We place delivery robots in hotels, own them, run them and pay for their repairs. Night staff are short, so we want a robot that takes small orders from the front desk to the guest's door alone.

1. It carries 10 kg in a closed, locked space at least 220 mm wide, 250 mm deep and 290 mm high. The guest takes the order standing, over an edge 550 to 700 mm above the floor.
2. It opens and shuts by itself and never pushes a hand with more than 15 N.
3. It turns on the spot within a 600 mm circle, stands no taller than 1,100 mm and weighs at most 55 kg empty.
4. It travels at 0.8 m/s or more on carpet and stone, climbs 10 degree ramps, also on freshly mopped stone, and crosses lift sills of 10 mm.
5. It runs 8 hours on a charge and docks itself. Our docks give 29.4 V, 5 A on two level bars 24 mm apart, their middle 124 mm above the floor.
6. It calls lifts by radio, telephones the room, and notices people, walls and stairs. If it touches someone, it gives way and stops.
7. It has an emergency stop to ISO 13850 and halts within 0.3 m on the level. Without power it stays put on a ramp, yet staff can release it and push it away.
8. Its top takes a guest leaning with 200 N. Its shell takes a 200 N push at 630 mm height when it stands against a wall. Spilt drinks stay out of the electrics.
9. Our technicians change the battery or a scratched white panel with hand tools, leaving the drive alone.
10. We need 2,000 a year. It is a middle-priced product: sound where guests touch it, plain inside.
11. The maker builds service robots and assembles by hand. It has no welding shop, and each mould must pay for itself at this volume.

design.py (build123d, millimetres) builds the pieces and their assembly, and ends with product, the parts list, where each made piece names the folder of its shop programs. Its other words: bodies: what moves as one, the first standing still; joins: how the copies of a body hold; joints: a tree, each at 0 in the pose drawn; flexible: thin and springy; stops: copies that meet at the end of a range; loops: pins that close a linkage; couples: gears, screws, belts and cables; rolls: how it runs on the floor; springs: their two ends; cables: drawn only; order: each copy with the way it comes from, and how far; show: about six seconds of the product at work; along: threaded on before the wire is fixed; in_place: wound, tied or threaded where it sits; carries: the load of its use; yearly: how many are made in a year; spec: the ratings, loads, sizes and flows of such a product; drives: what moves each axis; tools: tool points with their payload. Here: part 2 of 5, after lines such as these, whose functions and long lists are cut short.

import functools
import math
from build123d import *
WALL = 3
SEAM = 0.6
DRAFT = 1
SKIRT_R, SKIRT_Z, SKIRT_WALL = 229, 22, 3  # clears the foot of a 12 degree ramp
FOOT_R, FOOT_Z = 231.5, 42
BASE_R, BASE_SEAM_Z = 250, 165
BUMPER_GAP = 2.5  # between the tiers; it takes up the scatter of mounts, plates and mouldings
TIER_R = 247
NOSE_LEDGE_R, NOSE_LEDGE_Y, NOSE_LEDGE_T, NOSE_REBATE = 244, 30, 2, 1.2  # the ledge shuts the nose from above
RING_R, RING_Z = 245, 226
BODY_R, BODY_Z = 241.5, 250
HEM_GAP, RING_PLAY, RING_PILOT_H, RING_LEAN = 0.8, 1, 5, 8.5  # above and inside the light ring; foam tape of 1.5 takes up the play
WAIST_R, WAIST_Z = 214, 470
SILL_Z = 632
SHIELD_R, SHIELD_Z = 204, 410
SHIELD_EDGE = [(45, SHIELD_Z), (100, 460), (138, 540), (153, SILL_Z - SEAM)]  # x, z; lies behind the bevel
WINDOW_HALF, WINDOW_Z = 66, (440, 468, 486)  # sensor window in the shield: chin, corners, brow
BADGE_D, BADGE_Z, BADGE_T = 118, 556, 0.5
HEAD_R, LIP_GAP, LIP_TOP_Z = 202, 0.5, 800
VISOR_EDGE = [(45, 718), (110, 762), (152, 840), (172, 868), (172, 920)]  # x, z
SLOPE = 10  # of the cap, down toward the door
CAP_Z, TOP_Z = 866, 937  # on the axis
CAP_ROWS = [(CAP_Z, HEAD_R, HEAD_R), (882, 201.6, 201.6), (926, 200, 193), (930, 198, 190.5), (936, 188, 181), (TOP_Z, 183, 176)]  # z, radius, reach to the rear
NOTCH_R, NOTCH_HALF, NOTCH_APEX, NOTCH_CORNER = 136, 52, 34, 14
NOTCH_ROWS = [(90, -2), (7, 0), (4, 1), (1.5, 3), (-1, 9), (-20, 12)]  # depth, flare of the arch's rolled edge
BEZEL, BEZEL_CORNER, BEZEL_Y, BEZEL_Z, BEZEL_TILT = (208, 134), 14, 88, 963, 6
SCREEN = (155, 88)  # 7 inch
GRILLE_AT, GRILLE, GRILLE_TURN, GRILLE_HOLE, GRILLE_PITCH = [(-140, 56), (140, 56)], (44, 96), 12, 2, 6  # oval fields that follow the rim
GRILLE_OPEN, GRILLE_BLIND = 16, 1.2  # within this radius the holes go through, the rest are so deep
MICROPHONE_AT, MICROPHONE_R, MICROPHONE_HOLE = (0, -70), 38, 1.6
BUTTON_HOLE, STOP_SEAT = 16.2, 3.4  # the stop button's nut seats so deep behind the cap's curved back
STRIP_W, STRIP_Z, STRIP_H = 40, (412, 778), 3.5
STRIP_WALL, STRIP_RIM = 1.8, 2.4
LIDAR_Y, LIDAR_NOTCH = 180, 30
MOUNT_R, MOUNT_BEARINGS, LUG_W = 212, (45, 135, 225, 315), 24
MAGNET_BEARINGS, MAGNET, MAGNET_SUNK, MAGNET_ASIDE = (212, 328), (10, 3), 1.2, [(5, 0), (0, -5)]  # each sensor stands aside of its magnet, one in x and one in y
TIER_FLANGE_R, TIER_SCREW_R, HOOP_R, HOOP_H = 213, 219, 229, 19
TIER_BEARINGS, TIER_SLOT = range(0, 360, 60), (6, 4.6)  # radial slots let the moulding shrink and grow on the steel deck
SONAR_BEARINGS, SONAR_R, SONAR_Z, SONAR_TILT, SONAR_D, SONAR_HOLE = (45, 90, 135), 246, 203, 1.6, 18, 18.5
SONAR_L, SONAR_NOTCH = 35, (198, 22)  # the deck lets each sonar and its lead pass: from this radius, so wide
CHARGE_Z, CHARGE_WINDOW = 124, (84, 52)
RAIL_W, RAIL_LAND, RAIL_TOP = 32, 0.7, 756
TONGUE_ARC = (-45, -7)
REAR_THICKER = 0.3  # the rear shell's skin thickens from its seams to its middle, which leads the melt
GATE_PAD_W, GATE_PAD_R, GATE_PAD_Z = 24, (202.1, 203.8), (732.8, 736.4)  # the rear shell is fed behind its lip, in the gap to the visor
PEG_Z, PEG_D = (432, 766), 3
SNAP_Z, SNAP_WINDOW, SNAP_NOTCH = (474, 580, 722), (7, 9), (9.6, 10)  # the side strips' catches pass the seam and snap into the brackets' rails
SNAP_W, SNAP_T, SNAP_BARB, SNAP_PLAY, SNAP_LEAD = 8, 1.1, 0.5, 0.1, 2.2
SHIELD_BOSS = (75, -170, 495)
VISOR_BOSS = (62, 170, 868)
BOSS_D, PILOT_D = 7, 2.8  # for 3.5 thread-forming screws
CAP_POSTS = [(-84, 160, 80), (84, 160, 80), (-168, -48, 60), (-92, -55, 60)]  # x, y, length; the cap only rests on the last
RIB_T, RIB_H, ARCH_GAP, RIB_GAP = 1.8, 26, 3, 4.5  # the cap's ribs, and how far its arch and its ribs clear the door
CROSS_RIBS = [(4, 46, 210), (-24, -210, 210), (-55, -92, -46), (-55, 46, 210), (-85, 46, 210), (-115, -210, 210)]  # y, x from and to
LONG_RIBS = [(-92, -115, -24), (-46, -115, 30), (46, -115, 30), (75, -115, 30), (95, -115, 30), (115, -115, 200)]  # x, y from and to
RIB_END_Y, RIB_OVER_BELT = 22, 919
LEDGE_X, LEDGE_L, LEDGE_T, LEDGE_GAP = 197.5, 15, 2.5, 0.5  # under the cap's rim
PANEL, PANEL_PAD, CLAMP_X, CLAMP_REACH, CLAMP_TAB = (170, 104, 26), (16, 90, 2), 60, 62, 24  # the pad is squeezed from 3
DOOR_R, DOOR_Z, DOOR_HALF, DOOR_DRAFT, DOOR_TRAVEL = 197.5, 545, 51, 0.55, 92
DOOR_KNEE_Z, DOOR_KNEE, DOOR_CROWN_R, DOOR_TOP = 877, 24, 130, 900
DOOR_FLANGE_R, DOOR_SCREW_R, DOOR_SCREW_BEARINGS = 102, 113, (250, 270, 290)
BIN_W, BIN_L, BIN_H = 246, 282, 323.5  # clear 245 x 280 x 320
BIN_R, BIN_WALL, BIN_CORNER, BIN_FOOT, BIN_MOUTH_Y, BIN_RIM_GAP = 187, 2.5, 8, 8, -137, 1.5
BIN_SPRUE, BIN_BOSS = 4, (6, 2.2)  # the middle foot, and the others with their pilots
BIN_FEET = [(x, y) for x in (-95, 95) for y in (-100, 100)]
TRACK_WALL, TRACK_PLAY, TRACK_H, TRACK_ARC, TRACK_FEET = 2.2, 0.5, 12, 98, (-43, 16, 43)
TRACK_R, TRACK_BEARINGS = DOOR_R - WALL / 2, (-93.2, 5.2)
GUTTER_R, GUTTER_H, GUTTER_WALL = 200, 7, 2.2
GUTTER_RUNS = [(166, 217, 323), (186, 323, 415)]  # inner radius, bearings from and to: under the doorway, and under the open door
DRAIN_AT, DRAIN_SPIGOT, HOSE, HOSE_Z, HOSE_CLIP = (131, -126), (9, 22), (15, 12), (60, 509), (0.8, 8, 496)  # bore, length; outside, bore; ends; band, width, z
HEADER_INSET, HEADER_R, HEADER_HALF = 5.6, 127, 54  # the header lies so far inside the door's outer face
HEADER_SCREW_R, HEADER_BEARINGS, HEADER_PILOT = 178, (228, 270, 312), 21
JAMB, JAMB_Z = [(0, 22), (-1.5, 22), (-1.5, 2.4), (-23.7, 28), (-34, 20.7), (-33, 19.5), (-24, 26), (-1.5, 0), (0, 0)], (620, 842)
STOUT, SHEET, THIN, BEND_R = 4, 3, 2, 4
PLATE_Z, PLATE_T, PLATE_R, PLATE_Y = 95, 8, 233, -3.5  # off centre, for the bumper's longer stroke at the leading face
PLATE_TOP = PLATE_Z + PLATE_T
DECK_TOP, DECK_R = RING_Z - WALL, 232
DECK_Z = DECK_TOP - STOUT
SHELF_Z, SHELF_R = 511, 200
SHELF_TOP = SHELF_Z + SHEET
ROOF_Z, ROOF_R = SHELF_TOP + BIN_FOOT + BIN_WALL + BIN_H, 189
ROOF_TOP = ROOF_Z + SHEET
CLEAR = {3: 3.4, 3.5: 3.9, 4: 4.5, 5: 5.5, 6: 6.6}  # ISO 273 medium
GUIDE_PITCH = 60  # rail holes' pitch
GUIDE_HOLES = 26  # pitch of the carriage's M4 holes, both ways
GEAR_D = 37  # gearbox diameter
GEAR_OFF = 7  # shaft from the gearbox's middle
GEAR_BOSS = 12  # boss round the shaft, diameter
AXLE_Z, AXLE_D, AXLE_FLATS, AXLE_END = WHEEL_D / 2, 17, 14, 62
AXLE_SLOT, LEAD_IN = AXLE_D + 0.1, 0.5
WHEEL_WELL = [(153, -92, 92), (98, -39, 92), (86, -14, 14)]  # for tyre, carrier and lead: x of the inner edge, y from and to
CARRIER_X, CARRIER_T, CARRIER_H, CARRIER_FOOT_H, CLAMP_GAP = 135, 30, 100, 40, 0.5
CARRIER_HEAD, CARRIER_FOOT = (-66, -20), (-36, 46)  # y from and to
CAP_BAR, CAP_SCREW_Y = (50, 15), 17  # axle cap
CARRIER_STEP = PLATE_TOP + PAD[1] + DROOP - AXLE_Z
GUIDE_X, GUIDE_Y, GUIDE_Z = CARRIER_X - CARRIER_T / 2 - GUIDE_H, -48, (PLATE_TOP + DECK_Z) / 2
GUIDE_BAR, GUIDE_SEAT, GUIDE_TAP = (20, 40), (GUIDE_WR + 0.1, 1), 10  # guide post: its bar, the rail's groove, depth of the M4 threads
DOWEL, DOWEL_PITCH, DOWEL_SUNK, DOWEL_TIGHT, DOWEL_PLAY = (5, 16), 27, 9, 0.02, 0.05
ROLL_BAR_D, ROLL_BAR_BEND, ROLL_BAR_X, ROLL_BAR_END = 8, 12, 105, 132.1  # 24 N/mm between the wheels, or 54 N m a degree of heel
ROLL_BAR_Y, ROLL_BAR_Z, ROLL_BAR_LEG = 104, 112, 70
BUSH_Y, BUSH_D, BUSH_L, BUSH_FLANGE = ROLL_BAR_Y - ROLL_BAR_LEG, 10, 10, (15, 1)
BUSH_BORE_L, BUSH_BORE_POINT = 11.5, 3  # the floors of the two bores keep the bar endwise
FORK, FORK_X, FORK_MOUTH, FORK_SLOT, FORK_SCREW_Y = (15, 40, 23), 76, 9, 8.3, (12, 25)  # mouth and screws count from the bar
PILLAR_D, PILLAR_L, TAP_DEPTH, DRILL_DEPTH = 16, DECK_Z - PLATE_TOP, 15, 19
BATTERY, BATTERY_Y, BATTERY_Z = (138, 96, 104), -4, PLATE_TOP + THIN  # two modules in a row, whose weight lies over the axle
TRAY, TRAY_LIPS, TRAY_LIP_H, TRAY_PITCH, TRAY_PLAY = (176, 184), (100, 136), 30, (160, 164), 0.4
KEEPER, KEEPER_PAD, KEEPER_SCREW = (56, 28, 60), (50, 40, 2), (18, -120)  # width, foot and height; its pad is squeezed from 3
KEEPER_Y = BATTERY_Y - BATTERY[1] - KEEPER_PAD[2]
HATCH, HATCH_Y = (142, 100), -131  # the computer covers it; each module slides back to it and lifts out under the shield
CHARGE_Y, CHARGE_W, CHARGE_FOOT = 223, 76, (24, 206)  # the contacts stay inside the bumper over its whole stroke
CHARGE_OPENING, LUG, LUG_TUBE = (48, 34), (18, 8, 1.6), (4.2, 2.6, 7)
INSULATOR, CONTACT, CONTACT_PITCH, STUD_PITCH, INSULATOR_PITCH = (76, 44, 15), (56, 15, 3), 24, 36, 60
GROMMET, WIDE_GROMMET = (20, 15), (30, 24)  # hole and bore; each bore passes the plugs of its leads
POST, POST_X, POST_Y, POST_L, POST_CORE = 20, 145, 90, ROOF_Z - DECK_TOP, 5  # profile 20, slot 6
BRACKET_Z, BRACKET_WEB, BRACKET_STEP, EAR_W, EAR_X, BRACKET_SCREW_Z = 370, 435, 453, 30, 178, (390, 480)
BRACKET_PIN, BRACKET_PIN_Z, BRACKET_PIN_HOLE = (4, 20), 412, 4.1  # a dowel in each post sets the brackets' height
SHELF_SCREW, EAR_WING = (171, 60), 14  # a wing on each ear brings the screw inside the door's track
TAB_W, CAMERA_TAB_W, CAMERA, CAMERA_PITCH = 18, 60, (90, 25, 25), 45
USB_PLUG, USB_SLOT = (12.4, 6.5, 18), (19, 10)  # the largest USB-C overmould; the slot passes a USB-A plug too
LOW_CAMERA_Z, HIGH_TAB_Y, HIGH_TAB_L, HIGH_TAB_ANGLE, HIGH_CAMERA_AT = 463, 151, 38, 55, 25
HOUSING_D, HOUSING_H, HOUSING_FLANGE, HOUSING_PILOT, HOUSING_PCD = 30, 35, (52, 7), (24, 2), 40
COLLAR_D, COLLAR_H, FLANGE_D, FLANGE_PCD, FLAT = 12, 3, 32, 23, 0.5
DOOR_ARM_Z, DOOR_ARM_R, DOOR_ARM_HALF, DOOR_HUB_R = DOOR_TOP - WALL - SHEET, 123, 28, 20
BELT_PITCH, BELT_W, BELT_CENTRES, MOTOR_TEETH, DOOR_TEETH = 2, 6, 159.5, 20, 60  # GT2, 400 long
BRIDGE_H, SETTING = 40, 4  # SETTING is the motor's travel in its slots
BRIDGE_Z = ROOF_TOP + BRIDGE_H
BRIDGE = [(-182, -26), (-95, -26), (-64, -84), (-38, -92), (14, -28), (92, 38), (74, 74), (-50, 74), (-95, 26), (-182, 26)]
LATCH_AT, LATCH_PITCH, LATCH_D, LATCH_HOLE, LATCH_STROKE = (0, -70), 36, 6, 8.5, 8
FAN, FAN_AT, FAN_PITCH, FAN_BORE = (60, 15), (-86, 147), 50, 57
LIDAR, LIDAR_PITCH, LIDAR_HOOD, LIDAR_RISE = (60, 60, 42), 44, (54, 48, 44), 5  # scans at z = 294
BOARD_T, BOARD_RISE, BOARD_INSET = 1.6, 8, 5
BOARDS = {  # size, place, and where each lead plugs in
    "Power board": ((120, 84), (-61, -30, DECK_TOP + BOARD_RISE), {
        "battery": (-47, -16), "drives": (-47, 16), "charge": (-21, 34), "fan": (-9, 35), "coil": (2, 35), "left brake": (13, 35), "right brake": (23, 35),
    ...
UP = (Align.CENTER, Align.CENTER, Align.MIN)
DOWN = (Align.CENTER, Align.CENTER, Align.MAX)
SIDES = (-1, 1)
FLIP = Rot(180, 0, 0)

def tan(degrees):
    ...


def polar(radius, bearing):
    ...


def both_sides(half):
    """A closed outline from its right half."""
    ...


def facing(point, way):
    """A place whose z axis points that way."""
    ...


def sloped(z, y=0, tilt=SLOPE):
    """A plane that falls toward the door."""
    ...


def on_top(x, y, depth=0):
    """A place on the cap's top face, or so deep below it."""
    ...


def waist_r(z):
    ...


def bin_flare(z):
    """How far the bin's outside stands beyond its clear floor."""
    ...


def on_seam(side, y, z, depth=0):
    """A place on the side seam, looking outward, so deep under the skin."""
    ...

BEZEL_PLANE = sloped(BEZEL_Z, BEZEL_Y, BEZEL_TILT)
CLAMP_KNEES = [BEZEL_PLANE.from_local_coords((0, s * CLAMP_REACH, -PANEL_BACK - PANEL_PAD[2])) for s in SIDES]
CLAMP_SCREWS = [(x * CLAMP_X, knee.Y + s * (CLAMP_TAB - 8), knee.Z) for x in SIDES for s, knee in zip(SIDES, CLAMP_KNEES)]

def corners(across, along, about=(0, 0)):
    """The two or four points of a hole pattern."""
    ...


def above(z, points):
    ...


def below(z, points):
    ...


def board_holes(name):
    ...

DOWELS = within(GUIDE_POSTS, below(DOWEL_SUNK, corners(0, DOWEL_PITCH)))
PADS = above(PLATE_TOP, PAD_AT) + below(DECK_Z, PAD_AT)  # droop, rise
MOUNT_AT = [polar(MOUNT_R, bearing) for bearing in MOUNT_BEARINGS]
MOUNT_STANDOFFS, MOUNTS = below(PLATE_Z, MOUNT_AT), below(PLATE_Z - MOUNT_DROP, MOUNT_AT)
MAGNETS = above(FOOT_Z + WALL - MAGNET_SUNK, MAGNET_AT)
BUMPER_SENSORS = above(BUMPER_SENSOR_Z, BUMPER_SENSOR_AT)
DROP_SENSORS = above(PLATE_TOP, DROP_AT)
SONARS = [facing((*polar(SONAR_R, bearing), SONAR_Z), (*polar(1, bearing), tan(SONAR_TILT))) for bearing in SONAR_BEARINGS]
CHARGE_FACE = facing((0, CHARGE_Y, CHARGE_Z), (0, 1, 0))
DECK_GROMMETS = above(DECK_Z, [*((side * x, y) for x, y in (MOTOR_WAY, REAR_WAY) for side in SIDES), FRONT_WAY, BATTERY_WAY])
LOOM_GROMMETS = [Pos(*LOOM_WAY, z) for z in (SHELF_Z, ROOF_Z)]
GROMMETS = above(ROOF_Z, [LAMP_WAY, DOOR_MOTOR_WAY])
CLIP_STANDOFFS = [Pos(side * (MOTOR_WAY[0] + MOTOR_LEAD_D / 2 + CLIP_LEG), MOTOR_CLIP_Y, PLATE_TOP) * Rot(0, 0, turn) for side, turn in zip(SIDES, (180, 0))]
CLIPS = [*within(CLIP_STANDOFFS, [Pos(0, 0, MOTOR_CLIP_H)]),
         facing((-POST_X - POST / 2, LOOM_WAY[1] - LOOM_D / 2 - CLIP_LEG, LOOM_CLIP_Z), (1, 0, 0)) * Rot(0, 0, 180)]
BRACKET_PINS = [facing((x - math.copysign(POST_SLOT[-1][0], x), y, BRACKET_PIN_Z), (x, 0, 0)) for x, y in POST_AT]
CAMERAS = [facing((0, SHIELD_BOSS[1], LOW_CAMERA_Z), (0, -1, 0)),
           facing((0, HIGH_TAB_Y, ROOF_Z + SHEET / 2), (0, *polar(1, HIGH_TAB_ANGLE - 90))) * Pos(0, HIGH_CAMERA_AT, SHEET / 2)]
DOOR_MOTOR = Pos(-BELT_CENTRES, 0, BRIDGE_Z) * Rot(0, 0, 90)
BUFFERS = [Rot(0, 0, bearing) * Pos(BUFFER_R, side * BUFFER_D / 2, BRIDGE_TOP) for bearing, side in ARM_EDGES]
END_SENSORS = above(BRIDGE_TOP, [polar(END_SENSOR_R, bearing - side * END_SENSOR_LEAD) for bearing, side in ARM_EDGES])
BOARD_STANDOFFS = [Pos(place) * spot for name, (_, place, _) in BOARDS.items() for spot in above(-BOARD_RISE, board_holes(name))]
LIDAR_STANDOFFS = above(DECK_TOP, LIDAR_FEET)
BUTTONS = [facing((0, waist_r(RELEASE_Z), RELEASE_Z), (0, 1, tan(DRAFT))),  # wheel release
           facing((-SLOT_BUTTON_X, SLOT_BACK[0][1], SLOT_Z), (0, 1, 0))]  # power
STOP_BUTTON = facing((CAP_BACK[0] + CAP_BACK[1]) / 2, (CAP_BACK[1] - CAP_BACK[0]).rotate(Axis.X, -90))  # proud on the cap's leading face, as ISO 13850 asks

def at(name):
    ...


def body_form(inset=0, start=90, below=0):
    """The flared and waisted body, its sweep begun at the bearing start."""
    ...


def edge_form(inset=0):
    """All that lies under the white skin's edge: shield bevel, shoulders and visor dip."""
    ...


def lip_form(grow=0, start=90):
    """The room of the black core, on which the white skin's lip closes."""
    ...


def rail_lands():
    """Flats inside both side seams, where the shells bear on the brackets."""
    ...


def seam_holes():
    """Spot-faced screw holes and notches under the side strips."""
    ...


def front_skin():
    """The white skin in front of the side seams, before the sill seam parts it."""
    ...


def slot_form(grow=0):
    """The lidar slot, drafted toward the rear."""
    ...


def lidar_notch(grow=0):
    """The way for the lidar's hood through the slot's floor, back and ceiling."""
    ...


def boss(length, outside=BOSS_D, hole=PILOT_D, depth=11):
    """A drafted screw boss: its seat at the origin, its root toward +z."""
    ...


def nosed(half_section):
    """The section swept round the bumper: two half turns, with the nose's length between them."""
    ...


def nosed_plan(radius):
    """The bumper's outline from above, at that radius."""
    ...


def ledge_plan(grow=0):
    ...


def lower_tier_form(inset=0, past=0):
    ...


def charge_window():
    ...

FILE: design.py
def mount_lugs(z, thickness, bearings=MOUNT_BEARINGS):
    """Lugs that reach inward; four have holes for the bumper's rubber mounts."""
    with BuildPart() as lugs:
        with BuildSketch(Plane.XY.offset(z)):
            for bearing in bearings:
                SlotCenterPoint(polar(MOUNT_R + 15, bearing), polar(MOUNT_R, bearing), LUG_W)
            with Locations(*MOUNT_AT):
                Circle(CLEAR[4] / 2, mode=Mode.SUBTRACT)
        extrude(amount=thickness)
    return lugs.part


@functools.cache
def door_form(inset=0, below=0):
    """The drum that the door is a sector of: a wall, a knee and a domed top."""
    foot, top = DOOR_Z - below, DOOR_TOP - inset
    radius = lambda z: DOOR_R - inset - (z - DOOR_Z) * tan(DOOR_DRAFT)
    with BuildPart() as form:
        with BuildSketch(Plane.YZ) as half:
            Polygon((0, foot), (radius(foot), foot), (radius(DOOR_KNEE_Z), DOOR_KNEE_Z - 0.7 * inset), (DOOR_CROWN_R - 0.2 * inset, top), (0, top), align=None)
            fillet(half.vertices().sort_by(Axis.X)[2:4], DOOR_KNEE - inset)
        revolve()
    return form.part


def door_sector(half):
    """A wedge about the doorway's middle, with draft on both flanks."""
    with BuildPart() as sector:
        for z in (DOOR_Z - 10, DOOR_TOP + 10):
            apex = (DOOR_KNEE_Z - z) * tan(0.7)
            with BuildSketch(Plane.XY.offset(z)):
                Polygon((0, apex), (-220 * tan(half), apex - 220), (220 * tan(half), apex - 220), align=None)
        loft(ruled=True)
    return sector.part


def notch_form(grow=0):
    """The arch in the cap that shows the door's domed top."""
    with BuildPart() as form:
        for depth, flare in NOTCH_ROWS:
            more = flare + grow
            with BuildSketch(sloped(TOP_Z - depth - grow / 2)) as plan:
                apex = more / math.sin(math.radians(NOTCH_HALF)) - NOTCH_APEX
                Polygon((0, apex), (-260 * tan(NOTCH_HALF), apex - 260), (260 * tan(NOTCH_HALF), apex - 260), align=None)
                Circle(NOTCH_R - more, mode=Mode.SUBTRACT)
                fillet(plan.vertices().group_by(Axis.Y)[-1], NOTCH_CORNER + more)
        loft(ruled=True)
    return form.part


@functools.cache
def cap_form(inset=0):
    """The cap with its chamfer, door arch and screen bezel."""
    stretch = 1 / math.cos(math.radians(SLOPE))
    with BuildPart() as bezel:
        for depth in (30, inset):
            spread = depth * tan(14) - inset
            with BuildSketch(BEZEL_PLANE.offset(-depth)):
                RectangleRounded(BEZEL[0] + 2 * spread, BEZEL[1] + 2 * spread, BEZEL_CORNER + spread)
        loft(ruled=True)
        fillet(bezel.faces().sort_by(Axis(BEZEL_PLANE.origin, BEZEL_PLANE.z_dir))[-1].edges(), WALL + 1 - inset)
        split(bisect_by=sloped(TOP_Z - 9 - inset))
    with BuildPart() as form:
        for (z, radius, rear), drop in zip(CAP_ROWS, (1, 0, 0.25, 0.7, 0.7, 1)):
            shift = (rear - radius) / 2
            with BuildSketch(sloped(z - drop * inset + shift * tan(SLOPE), shift)):
                Ellipse((radius + shift - inset) * stretch, radius - inset, rotation=-90)
        loft(ruled=True)
        add(notch_form(inset), mode=Mode.SUBTRACT)
        add(bezel.part)
    return form.part


def window_outline(grow=0):
    chin, corner, brow = WINDOW_Z
    with BuildSketch() as outline:
        with BuildLine():
            ThreePointArc((-WINDOW_HALF, corner), (0, chin), (WINDOW_HALF, corner))
            Polyline(*both_sides([(WINDOW_HALF, corner), (WINDOW_HALF - 20, brow)]))
        make_face()
        fillet(outline.vertices().group_by(Axis.Y)[-1], 30)
        fillet([v for v in outline.vertices() if abs(v.X) > WINDOW_HALF - 1], 5)
        if grow:
            offset(amount=grow)
    return outline.sketch


# ---- Skin ----

def make_skirt():
    flare = (FOOT_Z - SKIRT_Z) * tan(DRAFT)
    with BuildSketch() as wall:
        Polygon((SKIRT_R + flare, SKIRT_Z), (SKIRT_R, FOOT_Z), (SKIRT_R - SKIRT_WALL, FOOT_Z), (SKIRT_R - SKIRT_WALL + flare, SKIRT_Z), align=None)
    with BuildPart() as skirt:
        add(mount_lugs(FOOT_Z - SKIRT_WALL, SKIRT_WALL))
        with BuildSketch():
            add(nosed_plan(SKIRT_R - 1))
        extrude(amount=2 * FOOT_Z, mode=Mode.INTERSECT)
        add(nosed(wall.sketch))
    return skirt.part


def make_lower_tier():
    """The lower base tier floats on rubber mounts and is the bumper."""
    with BuildPart() as room:
        add(lower_tier_form(WALL, past=5))
        add(mount_lugs(FOOT_Z - 5, WALL + 5, MOUNT_BEARINGS + MAGNET_BEARINGS), mode=Mode.SUBTRACT)
    with BuildPart() as tier:
        add(lower_tier_form())
        add(room.part, mode=Mode.SUBTRACT)
        add(charge_window(), mode=Mode.SUBTRACT)
        with Locations(*MAGNETS):
            Cylinder(MAGNET[0] / 2 + 0.1, WALL, align=UP, mode=Mode.SUBTRACT)
        with BuildSketch(Plane.XY.offset(BASE_SEAM_Z - BUMPER_GAP)):
            add(ledge_plan(0.1))
        extrude(amount=-NOSE_LEDGE_T, mode=Mode.SUBTRACT)
    return tier.part


def make_nose_ledge():
    """Bonded into the rim of the bumper's nose; it slides in under the upper tier."""
    with BuildPart() as ledge:
        with BuildSketch(Plane.XY.offset(BASE_SEAM_Z - BUMPER_GAP)):
            add(ledge_plan())
        extrude(amount=-NOSE_LEDGE_T)
    return ledge.part


def pilot_r(rise):
    """The radius of the upper tier's pilot for the light ring, so high above its foot."""
    return RING_R - WALL - RING_PLAY - rise * tan(RING_LEAN)


def make_upper_tier(sonar_holes=True):
    lean = HOOP_H * tan(0.6)
    with BuildPart() as tier:
        with BuildSketch(Plane.XZ):
            Polygon((TIER_R, BASE_SEAM_Z), (RING_R + 0.3, RING_Z), (TIER_FLANGE_R + 0.1, RING_Z), (TIER_FLANGE_R, DECK_TOP), (RING_R + 0.4 - WALL, DECK_TOP),
                    (TIER_R - WALL, BASE_SEAM_Z), align=None)
            Polygon((HOOP_R, RING_Z), (HOOP_R - lean, RING_Z + HOOP_H), (HOOP_R - 2 + lean, RING_Z + HOOP_H), (HOOP_R - 2, RING_Z), align=None)  # hoop of the LED strip
            foot, head, top = pilot_r(0), pilot_r(RING_PILOT_H), RING_Z + RING_PILOT_H
            Polygon((foot, RING_Z), (head, top), (foot - 2.1, top), (foot - 2.2, RING_Z), align=None)  # centres the light ring
        revolve()
        with BuildSketch(Plane.XY.offset(RING_Z)):
            with PolarLocations(TIER_SCREW_R, len(TIER_BEARINGS), TIER_BEARINGS[0]):
                SlotOverall(*TIER_SLOT)
        extrude(amount=-WALL, taper=1, mode=Mode.SUBTRACT)
        if sonar_holes:
            with Locations(*SONARS):
                Hole(SONAR_HOLE / 2, 2 * WALL)
    return tier.part


def make_light_ring():
    """Opal diffuser; its tongue centres the body shells."""
    top, tongue = BODY_Z - HEM_GAP, BODY_R - WALL - RING_PLAY
    with BuildPart() as ring:
        with BuildSketch(Plane.XZ):
            Polygon((RING_R, RING_Z), (BODY_R + 0.2, top), (tongue, top), (tongue - 1.6, top + 6), (tongue - 4, top + 6),
                    (tongue - 2.2, top - 2.5), (pilot_r(top - 3 - RING_Z) + RING_PLAY, top - 3), (RING_R - WALL, RING_Z), align=None)
        revolve()
    return ring.part


def make_front_shell():
    with BuildPart() as shell:
        add(front_skin())
        split(bisect_by=Plane.XY.offset(SILL_Z - SEAM), keep=Keep.BOTTOM)
    return shell.part


@functools.cache
def make_right_shoulder():
    inner = waist_r(SILL_Z) - WALL
    with BuildPart() as tongue:  # tucks in behind the front shell
        with BuildSketch(Plane.XZ.rotated((0, 0, TONGUE_ARC[0]))):
            Polygon((inner - 0.2, SILL_Z - 8), (inner - 0.2, SILL_Z), (inner + 1, SILL_Z), (inner + 1, SILL_Z + 6), (inner - 2, SILL_Z + 2), (inner - 2, SILL_Z - 8), align=None)
        revolve(revolution_arc=TONGUE_ARC[1] - TONGUE_ARC[0])
        split(bisect_by=Plane((170, -120, 0), z_dir=(1, -tan(3), 0)))
    with BuildPart() as shoulder:
        add(front_skin())
        split(bisect_by=Plane.XY.offset(SILL_Z))
        split(bisect_by=Plane.YZ)
        add(tongue.part)
    return shoulder.part


def make_left_shoulder():
    with BuildPart() as shoulder:
        add(make_right_shoulder())
        mirror(about=Plane.YZ, mode=Mode.REPLACE)
    return shoulder.part


def rear_room(inset):
    """Inside the rear shell. Its lip begins at the shoulders' crest, where a mould can draw it."""
    with BuildPart() as lip:
        with Locations((0, 100, 650)):
            Box(500, 200, 350, align=(Align.CENTER, Align.MIN, Align.MIN))
        add(edge_form(inset), mode=Mode.SUBTRACT)
    with BuildPart() as room:
        add(Pos(0, -REAR_THICKER) * body_form(inset, start=-90, below=60))
        add([lip.part, slot_form(inset)], mode=Mode.SUBTRACT)
    return room.part


def cap_ledges():
    """They take a hand's weight on the cap, which has no standoff where the door passes."""
    top = CAP_Z - LEDGE_GAP
    knee, run = top + LEDGE_L * tan(SLOPE), 70
    with BuildPart() as ledges:
        with BuildSketch(Plane.YZ):
            Polygon((SEAM / 2, top - LEDGE_T), (run, top - LEDGE_T - run * tan(0.6)), (run, knee + run * tan(0.6)), (LEDGE_L, knee), (SEAM / 2, top), align=None)
        extrude(amount=BASE_R, both=True)
        with BuildSketch():
            Polygon(*both_sides([(LEDGE_X, 0), (LEDGE_X - run * tan(0.6), run)]), align=None)
        extrude(amount=TOP_Z, mode=Mode.SUBTRACT)
        add(body_form(WALL / 3, start=-90), mode=Mode.INTERSECT)
    return ledges.part


def gate_pad():
    with BuildPart() as pad:
        with BuildSketch(Plane.XY.offset(GATE_PAD_Z[0])):
            Circle(GATE_PAD_R[1])
            Circle(GATE_PAD_R[0], mode=Mode.SUBTRACT)
            Rectangle(GATE_PAD_W, BASE_R, align=(Align.CENTER, Align.MIN), mode=Mode.INTERSECT)
        extrude(amount=GATE_PAD_Z[1] - GATE_PAD_Z[0])
    return pad.part


def make_rear_shell():
    with BuildPart() as room:
        add(rear_room(WALL))
        add(rail_lands(), mode=Mode.SUBTRACT)
    with BuildPart() as shell:
        add(body_form(start=-90))
        split(bisect_by=Plane.XZ.offset(-SEAM / 2), keep=Keep.BOTTOM)
        add(edge_form(), mode=Mode.INTERSECT)
        for cut in (slot_form(), lip_form(start=-90), room.part, lidar_notch(), seam_holes()):
            add(cut, mode=Mode.SUBTRACT)
        add([cap_ledges(), gate_pad()])
        with Locations(*BUTTONS):
            Cylinder(BUTTON_HOLE / 2, 4 * WALL, mode=Mode.SUBTRACT)
    return shell.part


def strip_form(rim=0, skin=0):
    """The right side strip, solid, narrower by rim and lower by skin."""
    length, middle = STRIP_Z[1] - STRIP_Z[0], sum(STRIP_Z) / 2
    with BuildPart() as form:
        for x in (200, 230):
            less = 2 * (rim + (x - WAIST_R) * tan(DRAFT))
            with BuildSketch(Plane((x, 0, middle), x_dir=(0, 0, 1), z_dir=(1, 0, 0))):
                SlotOverall(length - less, STRIP_W - less)
        loft(ruled=True)
        add(body_form(skin - STRIP_H), mode=Mode.INTERSECT)
    return form.part


def strip_catch():
    """Two barbed legs. The origin is on the skin; their 45 degree backs bear behind the rail and let go at a pull of about 20 N."""
    root, rail = STRIP_H - STRIP_WALL / 2, WALL + RAIL_LAND
    neck, back = SNAP_WINDOW[0] / 2 - SNAP_PLAY, rail + STOUT
    barb, inner, tip = neck + SNAP_BARB, neck - SNAP_T, back + SNAP_BARB + SNAP_LEAD
    lean = (root + tip) * tan(0.6)
    with BuildPart() as catch:
        with BuildSketch(Plane.XZ):
            Polygon((inner - lean, root), (inner, -tip), (inner + 0.7, -tip), (barb, -back - SNAP_BARB), (neck, -back), (neck + 0.05, -rail),
                    (barb + 0.02, -1.5), (barb + 0.07, root), align=None)
            mirror(about=Plane.YZ)
        extrude(amount=SNAP_W, both=True)
        with BuildSketch(Plane.YZ):
            Polygon(*both_sides([(SNAP_W / 2 - lean, -tip), (SNAP_W / 2, root)]), align=None)
        extrude(amount=SNAP_W, both=True, mode=Mode.INTERSECT)
    return catch.part


def make_side_strip():
    """Covers the right seam and its screws; turned half round, the left."""
    with BuildPart() as strip:
        add(strip_form())
        add([body_form(-0.05), strip_form(STRIP_RIM, STRIP_WALL)], mode=Mode.SUBTRACT)
        with BuildPart():  # locating pegs
            with Locations(*[facing((waist_r(z) - 1.5, 0, z), (1, 0, 0)) for z in PEG_Z]):
                Cone(PEG_D / 2 - 0.1, PEG_D / 2 + 0.1, 10, align=UP)
            add(body_form(1 - STRIP_H), mode=Mode.INTERSECT)
        with Locations(*[facing((waist_r(z), 0, z), (1, 0, 0)) for z in SNAP_Z]):
            add(strip_catch())
    return strip.part


def curved_panel(radius, edge, seat):
    """A black panel of the core, with two screw bosses behind it."""
    x, y, z = seat
    way = math.copysign(1, y)
    with BuildPart() as panel:
        with BuildSketch(Plane.XZ) as outline:
            Polygon(*both_sides(edge), align=None)
            fillet(outline.vertices().filter_by_position(Axis.Y, 0, edge[2][1] + 1), 60)
        extrude(amount=-way * BASE_R)
        Cylinder(radius - WALL, TOP_Z, align=UP, mode=Mode.SUBTRACT)
        with Locations(*[facing((side * x, y, z), (0, way, 0)) for side in SIDES]):
            add(boss(30, depth=math.sqrt((radius - WALL) ** 2 - x ** 2) - abs(y) - 0.5))
        Cylinder(radius, TOP_Z, align=UP, mode=Mode.INTERSECT)
    return panel.part


def window_prism(grow):
    with BuildPart() as prism:
        with BuildSketch(Plane.XZ):
            add(window_outline(grow))
        extrude(amount=BASE_R)
    return prism.part


def make_shield():
    with BuildPart() as rebate:
        add(window_prism(0.4))
        Cylinder(SHIELD_R - WALL / 2, TOP_Z, align=UP, mode=Mode.SUBTRACT)
    with BuildPart() as shield:
        add(curved_panel(SHIELD_R, SHIELD_EDGE, SHIELD_BOSS))
        add([rebate.part, window_prism(-3)], mode=Mode.SUBTRACT)
    return shield.part


def make_sensor_window():
    with BuildPart() as window:
        add(window_prism(0))
        Cylinder(SHIELD_R, TOP_Z, align=UP, mode=Mode.INTERSECT)
        Cylinder(SHIELD_R - WALL / 2 + 0.05, TOP_Z, align=UP, mode=Mode.SUBTRACT)
    return window.part


def make_badge():
    """A disc of self-adhesive film, wrapped on the shield."""
    radius = SHIELD_R + 0.05
    with BuildPart() as badge:
        with BuildSketch(Plane.XZ):
            with BuildLine():
                rim = [polar(BADGE_D / 2, bearing) for bearing in range(0, 360, 10)]
                Spline(*[(radius * math.sin(u / radius), BADGE_Z + v) for u, v in rim], periodic=True)
            make_face()
        extrude(amount=BASE_R)
        Cylinder(radius + BADGE_T, TOP_Z, align=UP, mode=Mode.INTERSECT)
        Cylinder(radius, TOP_Z, align=UP, mode=Mode.SUBTRACT)
    return badge.part


def make_visor():
    with BuildPart() as visor:
        add(curved_panel(HEAD_R, VISOR_EDGE, VISOR_BOSS))
        split(bisect_by=sloped(CAP_Z - SEAM), keep=Keep.BOTTOM)
    return visor.part


def make_door():
    with BuildPart() as door:
        add(door_form())
        add(door_form(WALL, below=5), mode=Mode.SUBTRACT)
        add(door_sector(DOOR_HALF), mode=Mode.INTERSECT)
        Cylinder(DOOR_FLANGE_R, TOP_Z, align=UP, mode=Mode.SUBTRACT)
        with Locations(*[(*polar(DOOR_SCREW_R, bearing), DOOR_TOP) for bearing in DOOR_SCREW_BEARINGS]):
            Hole(CLEAR[3] / 2, 2 * WALL)
    return door.part


def grille_holes(x, y):
    """The holes of one oval field, each with its depth."""
    rows = [Vector((column + row % 2 / 2) * GRILLE_PITCH, row * polar(GRILLE_PITCH, 60)[1]) for row in range(-10, 11) for column in range(-5, 5)]
    field = [p.rotate(Axis.Z, math.copysign(GRILLE_TURN, x)) for p in rows if math.hypot(p.X / GRILLE[0], p.Y / GRILLE[1]) <= 0.5]
    return [(x + p.X, y + p.Y, 2 * WALL if p.length <= GRILLE_OPEN else GRILLE_BLIND) for p in field]


def cap_openings():
    """Screen opening, loudspeaker grilles and the seven microphones' holes."""
    holes = [hole for place in GRILLE_AT for hole in grille_holes(*place)]
    ports = [(0, 0), *(polar(MICROPHONE_R, bearing) for bearing in range(30, 360, 60))]
    with BuildPart() as openings:
        with BuildSketch(BEZEL_PLANE):
            RectangleRounded(*SCREEN, 2)
        extrude(amount=2 * WALL, dir=(0, 0, 1), both=True)
        for depth in (GRILLE_BLIND, 2 * WALL):
            with Locations(*[on_top(x, y).position for x, y, deep in holes if deep == depth]):
                Cylinder(GRILLE_HOLE / 2, 2 * depth)
        with Locations(*[on_top(MICROPHONE_AT[0] + x, MICROPHONE_AT[1] + y).position for x, y in ports]):
            Cylinder(MICROPHONE_HOLE / 2, 4 * WALL)
    return openings.part

def cap_ribs():
    """They carry the cap's door half, under which the door turns, back to the standoffs and the rim."""
    lean, under = tan(0.55), lambda y: TOP_Z - WALL + y * tan(SLOPE)
    section = both_sides([(RIB_T / 2 - RIB_H * lean, -RIB_H), (RIB_T / 2 + WALL / 3 * lean, WALL / 3)])
    with BuildPart() as ribs:
        for y, start, end in CROSS_RIBS:
            with BuildSketch(Plane.YZ.offset(start)), Locations((y, under(y))):
                Polygon(*section, align=None)
            extrude(amount=end - start)
        for x, start, end in LONG_RIBS:
            with BuildSketch(Plane.XZ.offset(-start)), Locations((x, under(start))):
                Polygon(*section, align=None)
            extrude(amount=(end - start) / math.cos(math.radians(SLOPE)), dir=(0, *polar(1, SLOPE)))
        with BuildSketch(Plane.YZ):  # room for the touch panel
            Polygon((RIB_END_Y, DOOR_TOP), (BEZEL_Y, DOOR_TOP), (BEZEL_Y, BEZEL_Z), (RIB_END_Y + 2, BEZEL_Z), align=None)
        extrude(amount=BEZEL[0] / 2, both=True, mode=Mode.SUBTRACT)
        with BuildSketch(Plane.YZ):  # and for the belt
            Polygon((-RIB_END_Y, DOOR_TOP), (BEZEL_Y, DOOR_TOP), (BEZEL_Y, RIB_OVER_BELT), (2 - RIB_END_Y, RIB_OVER_BELT), align=None)
        extrude(amount=-BELT_CENTRES, mode=Mode.SUBTRACT)
        add(door_form(-RIB_GAP), mode=Mode.SUBTRACT)
    return ribs.part


def make_cap(stop_hole=True):
    with BuildPart() as bosses:
        add(cap_ribs())
        for x, y, length in CAP_POSTS:
            with Locations((x, y, ROOF_TOP + length)):
                Cone(6, 4.5, RIB_H, align=DOWN, mode=Mode.SUBTRACT)  # the ribs leave room for standoff and insert
                Cylinder(4.5, RIB_H, align=UP, mode=Mode.SUBTRACT)
                add(boss(50, outside=9.5, hole=5, depth=on_top(x, y, WALL + 3).position.Z - ROOF_TOP - length))
        for x, y, z in CLAMP_SCREWS:
            with Locations((x, y, z)):
                add(boss(40, depth=on_top(x, y, WALL).position.Z - z))
        add(cap_form(WALL / 2), mode=Mode.INTERSECT)
    with BuildPart() as cap:
        add(cap_form())
        add(cap_form(WALL), mode=Mode.SUBTRACT)
        add(door_form(-ARCH_GAP), mode=Mode.SUBTRACT)
        add(bosses.part)
        add(cap_openings(), mode=Mode.SUBTRACT)
        if stop_hole:
            with Locations(STOP_BUTTON):
                Hole(BUTTON_HOLE / 2, 2 * WALL)
    return cap.part


# ---- Bin, door frame and door track ----

def bin_form(inset=0, past=0):
    """The bin's outside, from its floor to its rim."""
    floor = SHELF_TOP + BIN_FOOT + BIN_WALL
    with BuildPart() as form:
        for z in (floor - BIN_WALL + inset, ROOF_Z - BIN_RIM_GAP + past):
            grow = bin_flare(z) - inset
            with BuildSketch(Plane.XY.offset(z)) as plan:
                with BuildLine():
                    x, rear, radius = BIN_W / 2 + grow, BIN_L / 2 + grow, BIN_R + grow
                    front = -math.sqrt(radius ** 2 - x ** 2)
                    Polyline(*both_sides([(x, front), (x, rear)]))
                    ThreePointArc((-x, front), (0, -radius), (x, front))
                make_face()
                fillet(plan.vertices(), BIN_CORNER + grow)
        loft(ruled=True)
        fillet(form.edges().group_by(Axis.Z)[0], 2 * BIN_WALL - inset)
    return form.part


def bin_mouth():
    with BuildPart() as mouth:
        with BuildSketch(Plane.YZ):
            Polygon((-BASE_R, SILL_Z - 2), (BIN_MOUTH_Y - 4, SILL_Z - 2), (BIN_MOUTH_Y, ROOF_Z + 5), (-BASE_R, ROOF_Z + 5), align=None)
        extrude(amount=BASE_R, both=True)
    return mouth.part


def make_bin():
    with BuildPart() as liner:
        add(bin_form())
        with Locations(*[(x, y, SHELF_TOP) for x, y in BIN_FEET]):
            add(boss(BIN_FOOT + 1, *BIN_BOSS, depth=BIN_FOOT + 0.5))
        with Locations((0, 0, SHELF_TOP)):
            Cone(BIN_SPRUE / 2, BIN_SPRUE / 2 + 0.2, BIN_FOOT + 1, align=UP)
        add(bin_form(BIN_WALL, past=5), mode=Mode.SUBTRACT)
        add(bin_mouth(), mode=Mode.SUBTRACT)
    return liner.part


def make_door_header():
    """A dome close under the door's own: it shuts the door's drive off from the open doorway."""
    with BuildPart() as bosses:
        with Locations(*[(*polar(HEADER_SCREW_R, bearing), ROOF_TOP) for bearing in HEADER_BEARINGS]):
            add(boss(DOOR_TOP - ROOF_TOP, depth=HEADER_PILOT))
        add(door_form(HEADER_INSET + BIN_WALL / 2), mode=Mode.INTERSECT)
    with BuildPart() as header:
        add(door_form(HEADER_INSET))
        add(door_form(HEADER_INSET + BIN_WALL, below=5), mode=Mode.SUBTRACT)
        add(door_sector(HEADER_HALF), mode=Mode.INTERSECT)
        split(bisect_by=Plane.XY.offset(ROOF_TOP))
        Cylinder(HEADER_R, TOP_Z, align=UP, mode=Mode.SUBTRACT)
        add(bosses.part)
    return header.part


def make_door_jamb():
    """Shuts the gap between bin and left shoulder; on the right the door itself does so, open or shut."""
    with BuildPart() as jamb:
        with BuildSketch():
            Polygon(*JAMB, align=None)
        extrude(amount=JAMB_Z[1] - JAMB_Z[0])
    return jamb.part


def make_door_track():
    """One of two grooved arcs that guide the door's lower edge."""
    inner, outer, floor = DOOR_R - WALL - TRACK_PLAY, DOOR_R + TRACK_PLAY, DOOR_Z - 1.5
    bottom, foot = floor - TRACK_WALL, SHELF_TOP + GUTTER_H
    top, lean = bottom + TRACK_H, TRACK_H * tan(DRAFT)
    with BuildPart() as track:
        with BuildSketch(Plane.XZ.rotated((0, 0, -TRACK_ARC / 2))):
            Polygon((inner - TRACK_WALL, bottom), (outer + TRACK_WALL, bottom), (outer + TRACK_WALL - lean, top), (outer + 0.8, top), (outer + lean, top - 1),
                    (outer, floor), (inner, floor), (inner - lean, top - 1), (inner - 0.8, top), (inner - TRACK_WALL + lean, top), align=None)
        revolve(revolution_arc=TRACK_ARC)
        with Locations(*[(*polar(TRACK_R, bearing), foot) for bearing in TRACK_FEET]):
            add(boss(bottom - foot + 0.5, depth=bottom - foot))
    return track.part


def gutter_form(inset=0, past=0):
    (wide, start, step), (narrow, _, end) = GUTTER_RUNS
    with BuildPart() as form:
        for rise in (inset, GUTTER_H + past):
            less = inset + (GUTTER_H - rise) * tan(DRAFT)
            turn = math.degrees(less / narrow)
            with BuildSketch(Plane.XY.offset(SHELF_TOP + rise)) as plan:
                with BuildLine():
                    runs = []
                    for radius, a, b in ((GUTTER_R - less, start + turn, end - turn), (narrow + less, end - turn, step - turn), (wide + less, step - turn, start + turn)):
                        runs.append(ThreePointArc(polar(radius, a), polar(radius, (a + b) / 2), polar(radius, b)))
                    for run, following in zip(runs, runs[1:] + runs[:1]):
                        Line(run @ 1, following @ 0)
                make_face()
                fillet(plan.vertices(), GUTTER_WALL)
        loft(ruled=True)
    return form.part


def make_gutter():
    """Lies under the door's slot and track, and leads what is spilt at the sill to the drain hose."""
    bore, length = DRAIN_SPIGOT
    lean, feet = length * tan(0.6), [Pos(0, 0, SHEET + GUTTER_H) * place for place in at("Track screw")]
    with BuildPart() as gutter:
        add(gutter_form())
        add(gutter_form(GUTTER_WALL, past=1), mode=Mode.SUBTRACT)
        with Locations(*feet):  # the track stands on collars as high as the rim
            Cone(BOSS_D / 2, BOSS_D / 2 + 0.1, GUTTER_H - 1, align=UP)
            Cone(CLEAR[3.5] / 2, CLEAR[3.5] / 2 + 0.1, GUTTER_H, align=UP, mode=Mode.SUBTRACT)
        with Locations(Pos(*DRAIN_AT, SHELF_TOP - length)):
            Cone(HOSE[1] / 2, HOSE[1] / 2 + lean, length, align=UP)
            chamfer(gutter.edges().sort_by(Axis.Z)[0], LEAD_IN)
            Cone(bore / 2, bore / 2 + lean, length + GUTTER_WALL, align=UP, mode=Mode.SUBTRACT)
    return gutter.part


# ---- Sheet metal ----

def bent_section(path, thickness=SHEET, radius=BEND_R):
    """The section of a bent sheet whose middle follows the path."""
    points = [Vector(p) for p in path]
    normals = [(b - a).normalized().rotate(Axis.Z, 90) for a, b in zip(points, points[1:])]
    mitres = [(a + b) / (1 + a.dot(b)) * (thickness / 2) for a, b in zip(normals[:1] + normals, normals + normals[-1:])]
    with BuildSketch() as section:
        Polygon(*[p - m for p, m in zip(points, mitres)], *[p + m for p, m in zip(points, mitres)][::-1], align=None)
        for point, mitre, a, b in zip(points[1:], mitres[1:], normals, normals[1:]):
            inward = mitre * math.copysign(1, a.cross(b).Z)
            fillet(section.vertices().sort_by_distance(point + inward)[0], radius)
            fillet(section.vertices().sort_by_distance(point - inward)[0], radius + thickness)
    return section.sketch


def drilled(*groups, depth=25):
    """Holes in line with places: each group is a diameter and its places."""
    with BuildPart() as holes:
        for diameter, places in groups:
            with Locations(*places):
                Cylinder(diameter / 2, 2 * depth)
    return holes.part


def make_base_plate():
    with BuildPart() as plate:
        with BuildSketch(Plane.XY.offset(PLATE_Z)) as plan:
            with Locations((0, PLATE_Y)):
                add(nosed_plan(PLATE_R))
            for inner, start, end in WHEEL_WELL:
                with Locations(*corners(2 * inner + PLATE_R, 0, (0, (start + end) / 2))):
                    Rectangle(PLATE_R, end - start, mode=Mode.SUBTRACT)
            with Locations((0, CHARGE_Y - STOUT - BEND_R - 1)):
                Rectangle(CHARGE_W + 2, PLATE_R, align=(Align.CENTER, Align.MIN), mode=Mode.SUBTRACT)
            fillet(plan.vertices(), 5)
        extrude(amount=PLATE_T)
        add(drilled((CLEAR[6], at("Pillar foot screw") + at("Guide foot screw")), (DOWEL[0] + DOWEL_PLAY, DOWELS), (6, PADS[:2]),
                    (5, at("Castor screw") + at("Tray screw") + at("Keeper screw") + at("Charge bracket screw")), (4, at("Fork screw") + MOUNT_STANDOFFS + CLIP_STANDOFFS),
                    (12, DROP_SENSORS + BUMPER_SENSORS), (HOSE[0] + 1, above(PLATE_Z, [DRAIN_AT])), depth=50), mode=Mode.SUBTRACT)
    return plate.part


def make_deck():
    with BuildPart() as deck:
        with BuildSketch(Plane.XY.offset(DECK_Z)) as plan:
            Circle(DECK_R)
            for bearing in SONAR_BEARINGS:
                with Locations(polar(DECK_R, bearing)):
                    Rectangle(2 * (DECK_R - SONAR_NOTCH[0]), SONAR_NOTCH[1], rotation=bearing, mode=Mode.SUBTRACT)
            fillet(plan.vertices().filter_by_position(Axis.Y, 1, DECK_R), 3)
            with Locations(FAN_AT):
                Circle(FAN_BORE / 2, mode=Mode.SUBTRACT)
            with Locations((0, HATCH_Y)):
                RectangleRounded(*HATCH, 4, mode=Mode.SUBTRACT)
        extrude(amount=STOUT)
        add(drilled((CLEAR[6], at("Pillar head screw") + at("Guide head screw") + at("Post foot screw")), (WIDE_GROMMET[0], DECK_GROMMETS), (6, PADS[2:]), (HOSE[0] + 1, above(DECK_Z, [DRAIN_AT])),
                    (4, at("Upper seat screw") + at("Tier screw") + at("Unit screw") + at("Computer screw") + at("Fan screw")), (3, BOARD_STANDOFFS[:8] + LIDAR_STANDOFFS)), mode=Mode.SUBTRACT)
    return deck.part


def make_battery_tray():
    """The modules slide in between two lips, up to the third. The origin is the middle of their underside."""
    x, y, z = BATTERY[0] / 2 + TRAY_PLAY + THIN / 2, BATTERY[1] + THIN / 2, -THIN / 2
    with BuildPart() as tray:
        with BuildSketch():
            RectangleRounded(*TRAY, 5)
            with GridLocations(2 * (x - 2 * THIN) + TRAY[0], 0, 2, 1):
                Rectangle(TRAY[0], TRAY_LIPS[1] + 2 * THIN, mode=Mode.SUBTRACT)
        extrude(amount=-THIN)
        for plane, path, width in zip((Plane.YZ, Plane.XZ), ([(0, z), (y, z), (y, TRAY_LIP_H)], both_sides([(x, TRAY_LIP_H), (x, z)])), TRAY_LIPS):
            with BuildSketch(plane):
                add(bent_section(path, THIN, THIN))
            extrude(amount=width / 2, both=True)
        with Locations(*corners(*TRAY_PITCH)):
            Hole(CLEAR[5] / 2)
    return tray.part


def make_battery_keeper():
    """An angle behind the modules, which its pad presses against the tray's lip."""
    width, foot, height = KEEPER
    y, z = KEEPER_Y - THIN / 2, PLATE_TOP + THIN / 2
    with BuildPart() as keeper:
        with BuildSketch(Plane.YZ):
            add(bent_section([(KEEPER_Y - foot, z), (y, z), (y, PLATE_TOP + height)], THIN, THIN))
        extrude(amount=width / 2, both=True)
        add(drilled((CLEAR[5], at("Keeper screw"))), mode=Mode.SUBTRACT)
    return keeper.part


def make_roll_bar_fork():
    """The roll bar turns in its slot, and slides as its legs swing. The origin is on the base plate, under the bar."""
    with BuildPart() as fork:
        with BuildSketch(Plane.YZ):
            with Locations((-FORK_MOUTH, 0)):
                Rectangle(*FORK[1:], align=Align.MIN)
            with Locations((-FORK_MOUTH, ROLL_BAR_Z - PLATE_TOP)):
                SlotCenterToCenter(2 * (FORK_MOUTH + 1), FORK_SLOT, mode=Mode.SUBTRACT)
        extrude(amount=FORK[0] / 2, both=True)
        with Locations(*[(0, y, FORK[2]) for y in FORK_SCREW_Y]):
            Hole(CLEAR[4] / 2)
    return fork.part


def make_charge_bracket():
    y, z = CHARGE_Y - STOUT / 2, PLATE_Z - STOUT / 2
    with BuildPart() as bracket:
        with BuildSketch(Plane.YZ):
            add(bent_section([(CHARGE_FOOT[1] - 10, z), (y, z), (y, CHARGE_Z + INSULATOR[1] / 2 + 2)], STOUT))
        extrude(amount=CHARGE_W / 2, both=True)
        with BuildSketch(CHARGE_FACE):
            RectangleRounded(*CHARGE_OPENING, 4)
        extrude(amount=-STOUT, mode=Mode.SUBTRACT)
        add(drilled((CLEAR[5], at("Charge bracket screw")), (4, at("Insulator screw"))), mode=Mode.SUBTRACT)
    return bracket.part


def make_insulator():
    with BuildPart() as block:
        with BuildSketch():
            RectangleRounded(*INSULATOR[:2], 5)
            with GridLocations(STUD_PITCH, CONTACT_PITCH, 2, 2):
                Circle(CLEAR[4] / 2, mode=Mode.SUBTRACT)
            with GridLocations(INSULATOR_PITCH, 0, 2, 1):
                Circle(CLEAR[4] / 2, mode=Mode.SUBTRACT)
        extrude(amount=INSULATOR[2])
    return block.part


def make_charge_contact():
    with BuildPart() as bar:
        with BuildSketch():
            SlotOverall(*CONTACT[:2])
            with GridLocations(STUD_PITCH, 0, 2, 1):
                Circle(2, mode=Mode.SUBTRACT)
        extrude(amount=CONTACT[2])
    return bar.part


def make_lidar_plate():
    with BuildPart() as plate:
        with BuildSketch(Plane.XY.offset(DECK_TOP + LIDAR_RISE)):
            with Locations((0, LIDAR_Y - 8)):
                RectangleRounded(LIDAR[0] + 32, LIDAR[1] + 16, 10)
        extrude(amount=SHEET)
        add(drilled((CLEAR[3], at("Lidar screw") + at("Lidar plate screw"))), mode=Mode.SUBTRACT)
    return plate.part


@functools.cache
def make_side_bracket():
    """Ties two posts, bears the shelf on its ears and the shells on its rail."""
    x, ear = POST_X + POST / 2 + STOUT / 2, SHELF_Z - STOUT / 2
    rail = [(on_seam(1, 0, z, WALL + RAIL_LAND + STOUT / 2).position.X, z) for z in (BRACKET_STEP, RAIL_TOP)]
    with BuildPart() as bracket:
        with Locations((x, 0, BRACKET_Z)):
            Box(STOUT, 2 * POST_Y + EAR_W, BRACKET_WEB - BRACKET_Z, align=UP)
        with BuildSketch(Plane.XZ):
            add(bent_section([(x, BRACKET_Z), (x, BRACKET_STEP), *rail], STOUT))
        extrude(amount=RAIL_W / 2, both=True)
        with BuildSketch(Plane.XZ.offset(POST_Y), Plane.XZ.offset(-POST_Y)):
            add(bent_section([(x, BRACKET_Z), (x, ear), (EAR_X, ear)], STOUT))
        extrude(amount=EAR_W / 2, both=True)
        with BuildSketch(Plane.XY.offset(SHELF_Z)), Locations(*corners(0, POST_Y + SHELF_SCREW[1], (SHELF_SCREW[0], 0))):
            SlotCenterToCenter(POST_Y - SHELF_SCREW[1], EAR_WING, rotation=90)
        extrude(amount=-STOUT)
        with Locations(*[on_seam(1, 0, z, WALL) for z in SNAP_Z]):
            Box(*SNAP_WINDOW, 2 * STOUT, align=DOWN, mode=Mode.SUBTRACT)
        add(drilled((CLEAR[5], at("Bracket screw")), (4, [*at("Shelf screw"), *at("Shell screw"), Rot(0, 0, 180) * CLIPS[2]]), depth=10), mode=Mode.SUBTRACT)
        add(drilled((BRACKET_PIN_HOLE, BRACKET_PINS)), mode=Mode.SUBTRACT)
    return bracket.part


def make_shelf():
    """Its three tabs carry the shield and the door side's camera."""
    x, face, z = SHIELD_BOSS
    y, middle, root = face + SHEET / 2, SHELF_Z + SHEET / 2, face + 2 * SHEET + BEND_R
    tabs = [(-x, TAB_W, z - 9), (x, TAB_W, z - 9), (0, CAMERA_TAB_W, LOW_CAMERA_Z - 13)]
    with BuildPart() as shelf:
        with BuildSketch(Plane.XY.offset(SHELF_Z)):
            Circle(SHELF_R)
            with GridLocations(2 * POST_X, 2 * POST_Y, 2, 2):
                Rectangle(POST + 1, POST + 1, mode=Mode.SUBTRACT)
            for across, width, _ in tabs:
                with Locations((across, root)):
                    Rectangle(width + 2 * SHEET, SHELF_R, align=(Align.CENTER, Align.MAX), mode=Mode.SUBTRACT)
        extrude(amount=SHEET)
        for across, width, end in tabs:
            with BuildSketch(Plane.YZ.offset(across)):
                add(bent_section([(root + 1, middle), (y, middle), (y, end)]))
            extrude(amount=width / 2, both=True)
        add(drilled((CLEAR[4], at("Shelf screw")), (CLEAR[3.5], at("Track screw") + at("Shield screw")), (CLEAR[3], at("Bin screw") + at("Camera screw")[:2]),
                    (HOSE[1] + 1, above(SHELF_Z, [DRAIN_AT])), (WIDE_GROMMET[0], LOOM_GROMMETS[:1]), depth=5), mode=Mode.SUBTRACT)
        with BuildSketch(CAMERAS[0]):
            RectangleRounded(*USB_SLOT, 2)
        extrude(amount=-SHEET, mode=Mode.SUBTRACT)
    return shelf.part


def make_top_plate():
    """The bin's ceiling. Its tabs carry the visor and the camera that looks down through it."""
    x, face, z = VISOR_BOSS
    y, middle, root, camera_root = face - SHEET / 2, ROOF_Z + SHEET / 2, face - 2 * SHEET - BEND_R, HIGH_TAB_Y - 4.5
    run, rise = polar(HIGH_TAB_L, HIGH_TAB_ANGLE)
    with BuildPart() as plate:
        with BuildSketch(Plane.XY.offset(ROOF_Z)):
            Circle(ROOF_R)
            for start, width in ((root, 2 * (x + SHEET) + TAB_W), (camera_root, CAMERA[0] + 2 * SHEET)):
                with Locations((0, start)):
                    Rectangle(width, ROOF_R, align=(Align.CENTER, Align.MIN), mode=Mode.SUBTRACT)
            Circle(HOUSING_PILOT[0] / 2 + 0.15, mode=Mode.SUBTRACT)
            with Locations((GEAR_OFF - BELT_CENTRES, 0)):
                Circle(GEAR_D / 2 + 3, mode=Mode.SUBTRACT)
        extrude(amount=SHEET)
        with BuildSketch(Plane.YZ.offset(-x), Plane.YZ.offset(x)):
            add(bent_section([(root - 1, middle), (y, middle), (y, z + 9)]))
        extrude(amount=TAB_W / 2, both=True)
        with BuildSketch(Plane.YZ):
            add(bent_section([(camera_root - 1, middle), (HIGH_TAB_Y, middle), (HIGH_TAB_Y + run, middle + rise)]))
        extrude(amount=CAMERA_TAB_W / 2, both=True)
        add(drilled((CLEAR[6], at("Post head screw")), (CLEAR[4], at("Cap screw") + at("Housing screw") + at("Bridge foot screw")),
                    (CLEAR[3.5], at("Visor screw") + at("Header screw")), (CLEAR[3], at("Camera screw")[2:] + at("Latch screw") + at("Board foot screw")),
                    (GROMMET[0], GROMMETS), (WIDE_GROMMET[0], LOOM_GROMMETS[1:]), depth=9), mode=Mode.SUBTRACT)
        with BuildSketch(CAMERAS[1]):
            RectangleRounded(*USB_SLOT, 2)
        extrude(amount=-SHEET, mode=Mode.SUBTRACT)
    return plate.part


def make_motor_bridge():
    """Carries the door motor, buffers and end sensors. The motor slides in its slots to tension the belt."""
    with BuildPart() as bridge:
        with BuildSketch(Plane.XY.offset(BRIDGE_Z)) as plan:
            Polygon(*BRIDGE, align=None)
            fillet(plan.vertices(), 8)
            Circle(FLANGE_D / 2 + 3, mode=Mode.SUBTRACT)
            for width, places in ((GEAR_BOSS + 0.5, [DOOR_MOTOR]), (CLEAR[3], at("Motor screw"))):
                with Locations(*[(place.position.X, place.position.Y) for place in places]):
                    SlotCenterToCenter(SETTING, width, mode=Mode.SUBTRACT)
        extrude(amount=THIN)
        add(drilled((CLEAR[4], at("Bridge screw")), (4, BUFFERS), (12, END_SENSORS)), mode=Mode.SUBTRACT)
    return bridge.part


def make_door_arm():
    with BuildPart() as arm:
        with BuildSketch(Plane.XY.offset(DOOR_ARM_Z)) as plan:
            Polygon((0, 0), polar(2 * DOOR_ARM_R, 270 - DOOR_ARM_HALF), polar(2 * DOOR_ARM_R, 270 + DOOR_ARM_HALF), align=None)
            Circle(DOOR_ARM_R, mode=Mode.INTERSECT)
            Circle(DOOR_HUB_R)
            fillet(plan.vertices().filter_by_position(Axis.Y, -DOOR_ARM_R, -1), 5)
            Circle(COLLAR_D / 2 + 0.15, mode=Mode.SUBTRACT)
            with Locations(LATCH_AT):
                Circle(LATCH_HOLE / 2, mode=Mode.SUBTRACT)
        extrude(amount=SHEET)
        add(drilled((CLEAR[4], at("Arm screw")), (3, at("Door screw"))), mode=Mode.SUBTRACT)
    return arm.part


def make_panel_clamp():
    """A strap that holds the touch panel up against the bezel."""
    front, rear = [(knee.Y + THIN / 2 * tan(BEZEL_TILT / 2), knee.Z - THIN / 2) for knee in CLAMP_KNEES]
    with BuildPart() as clamp:
        with BuildSketch(Plane.YZ):
            add(bent_section([(front[0] - CLAMP_TAB, front[1]), front, rear, (rear[0] + CLAMP_TAB, rear[1])], THIN, THIN))
        extrude(amount=TAB_W / 2, both=True)
        add(drilled((CLEAR[3.5], [Pos(0, y, z) for _, y, z in CLAMP_SCREWS[:2]])), mode=Mode.SUBTRACT)
    return clamp.part


def board(name):
    size = BOARDS[name][0]
    with BuildPart() as card:
        with BuildSketch():
            RectangleRounded(*size, 3)
            with Locations(*board_holes(name)):
                Circle(1.6, mode=Mode.SUBTRACT)
        extrude(amount=BOARD_T)
    return card.part


def make_power_board():
    return board("Power board")


def make_motion_board():
    return board("Motion board")


def make_door_board():
    return board("Door board")


# ---- Machined pieces, spring and seat ----

def tapped_hole(d=6, core=5, depth=TAP_DEPTH):
    """A blind thread with its drilled hole and lead-in, entering toward -z."""
    floor = depth + DRILL_DEPTH - TAP_DEPTH
    with BuildPart() as hole:
        with BuildSketch(Plane.XZ):
            Polygon((0, 0), (0, -floor - core / 2 / tan(70)), (core / 2, -floor), (core / 2, -depth), (d / 2, -depth),
                    (d / 2, -LEAD_IN), (d / 2 + LEAD_IN, 0), align=None)
        revolve()
    return hole.part


@functools.cache
def make_wheel_carrier():
    """Its head is screwed to the carriage and meets the buffers; its foot takes axle, spring and roll bar. The origin is the wheel's axle."""
    (back, throat), (heel, toe) = CARRIER_HEAD, CARRIER_FOOT
    seat, top = CLAMP_GAP + CARRIER_FOOT_H, CLAMP_GAP + CARRIER_H
    with BuildPart() as carrier:
        with BuildSketch(Plane.YZ):
            Polygon((heel, CLAMP_GAP), (toe, CLAMP_GAP), (toe, seat), (throat, seat), (throat, top), (back, top), (back, CARRIER_STEP), (heel, CARRIER_STEP), align=None)
            Rectangle(AXLE_SLOT, AXLE_FLATS, mode=Mode.SUBTRACT)
            with Locations(*corners(GUIDE_HOLES, GUIDE_HOLES, (GUIDE_Y, GUIDE_Z - AXLE_Z))):
                Circle(CLEAR[4] / 2, mode=Mode.SUBTRACT)
        extrude(amount=CARRIER_T / 2, both=True)
        with Locations(*[facing((side * CARRIER_T / 2, BUSH_Y, ROLL_BAR_Z - AXLE_Z), (side, 0, 0)) for side in SIDES]):
            CounterSinkHole(BUSH_D / 2, BUSH_D / 2 + LEAD_IN, BUSH_BORE_L, 90)  # in both faces, so that one carrier serves left and right
            with Locations((0, 0, -BUSH_BORE_L)):
                Cone(0, BUSH_D / 2, BUSH_BORE_POINT, align=DOWN, mode=Mode.SUBTRACT)
        with Locations(*below(CLAMP_GAP, corners(0, 2 * CAP_SCREW_Y))):
            add(tapped_hole(), mode=Mode.SUBTRACT)
        with Locations((0, 0, seat)):
            add(tapped_hole(4, 3.3), mode=Mode.SUBTRACT)
    return carrier.part


def make_axle_cap():
    with BuildPart() as cap:
        with Locations((0, 0, -CLAMP_GAP)):
            Box(CARRIER_T, *CAP_BAR, align=DOWN)
        Box(CARRIER_T, AXLE_SLOT, AXLE_FLATS, mode=Mode.SUBTRACT)
        with GridLocations(0, 2 * CAP_SCREW_Y, 1, 2):
            Hole(CLEAR[6] / 2)
    return cap.part


@functools.cache
def make_guide_post():
    """Stands between base plate and deck and bears a rail. Its two dowels set the wheel's toe."""
    with BuildPart() as post:
        with BuildSketch():
            Rectangle(*GUIDE_BAR)
            with Locations((GUIDE_BAR[0] / 2, 0)):
                Rectangle(2 * GUIDE_SEAT[1], GUIDE_SEAT[0], mode=Mode.SUBTRACT)
        extrude(amount=PILLAR_L)
        with Locations(FLIP, Pos(0, 0, PILLAR_L)):
            add(tapped_hole(), mode=Mode.SUBTRACT)
        with Locations(*[facing((GUIDE_BAR[0] / 2 - GUIDE_SEAT[1], 0, (PILLAR_L + side * GUIDE_PITCH) / 2), (1, 0, 0)) for side in SIDES]):
            add(tapped_hole(4, 3.3, GUIDE_TAP), mode=Mode.SUBTRACT)
        with Locations(*below(0, corners(0, DOWEL_PITCH))):
            CounterSinkHole((DOWEL[0] - DOWEL_TIGHT) / 2, DOWEL[0] / 2 + LEAD_IN, DOWEL_SUNK + 2, 90)
    return post.part


def make_roll_bar():
    """Ties the two wheels' travel together, so that the body stands on their track and not on the castors' alone."""
    half = [(ROLL_BAR_END, BUSH_Y), (ROLL_BAR_X, BUSH_Y), (ROLL_BAR_X, ROLL_BAR_Y)]
    with BuildPart() as bar:
        with BuildLine(Plane.XY.offset(ROLL_BAR_Z)) as path:
            FilletPolyline(*both_sides(half), radius=ROLL_BAR_BEND)
        with BuildSketch(facing((*half[0], ROLL_BAR_Z), (1, 0, 0))):
            Circle(ROLL_BAR_D / 2)
        sweep(path=path.line)
        chamfer(bar.faces().filter_by(GeomType.PLANE).edges(), LEAD_IN)
    return bar.part
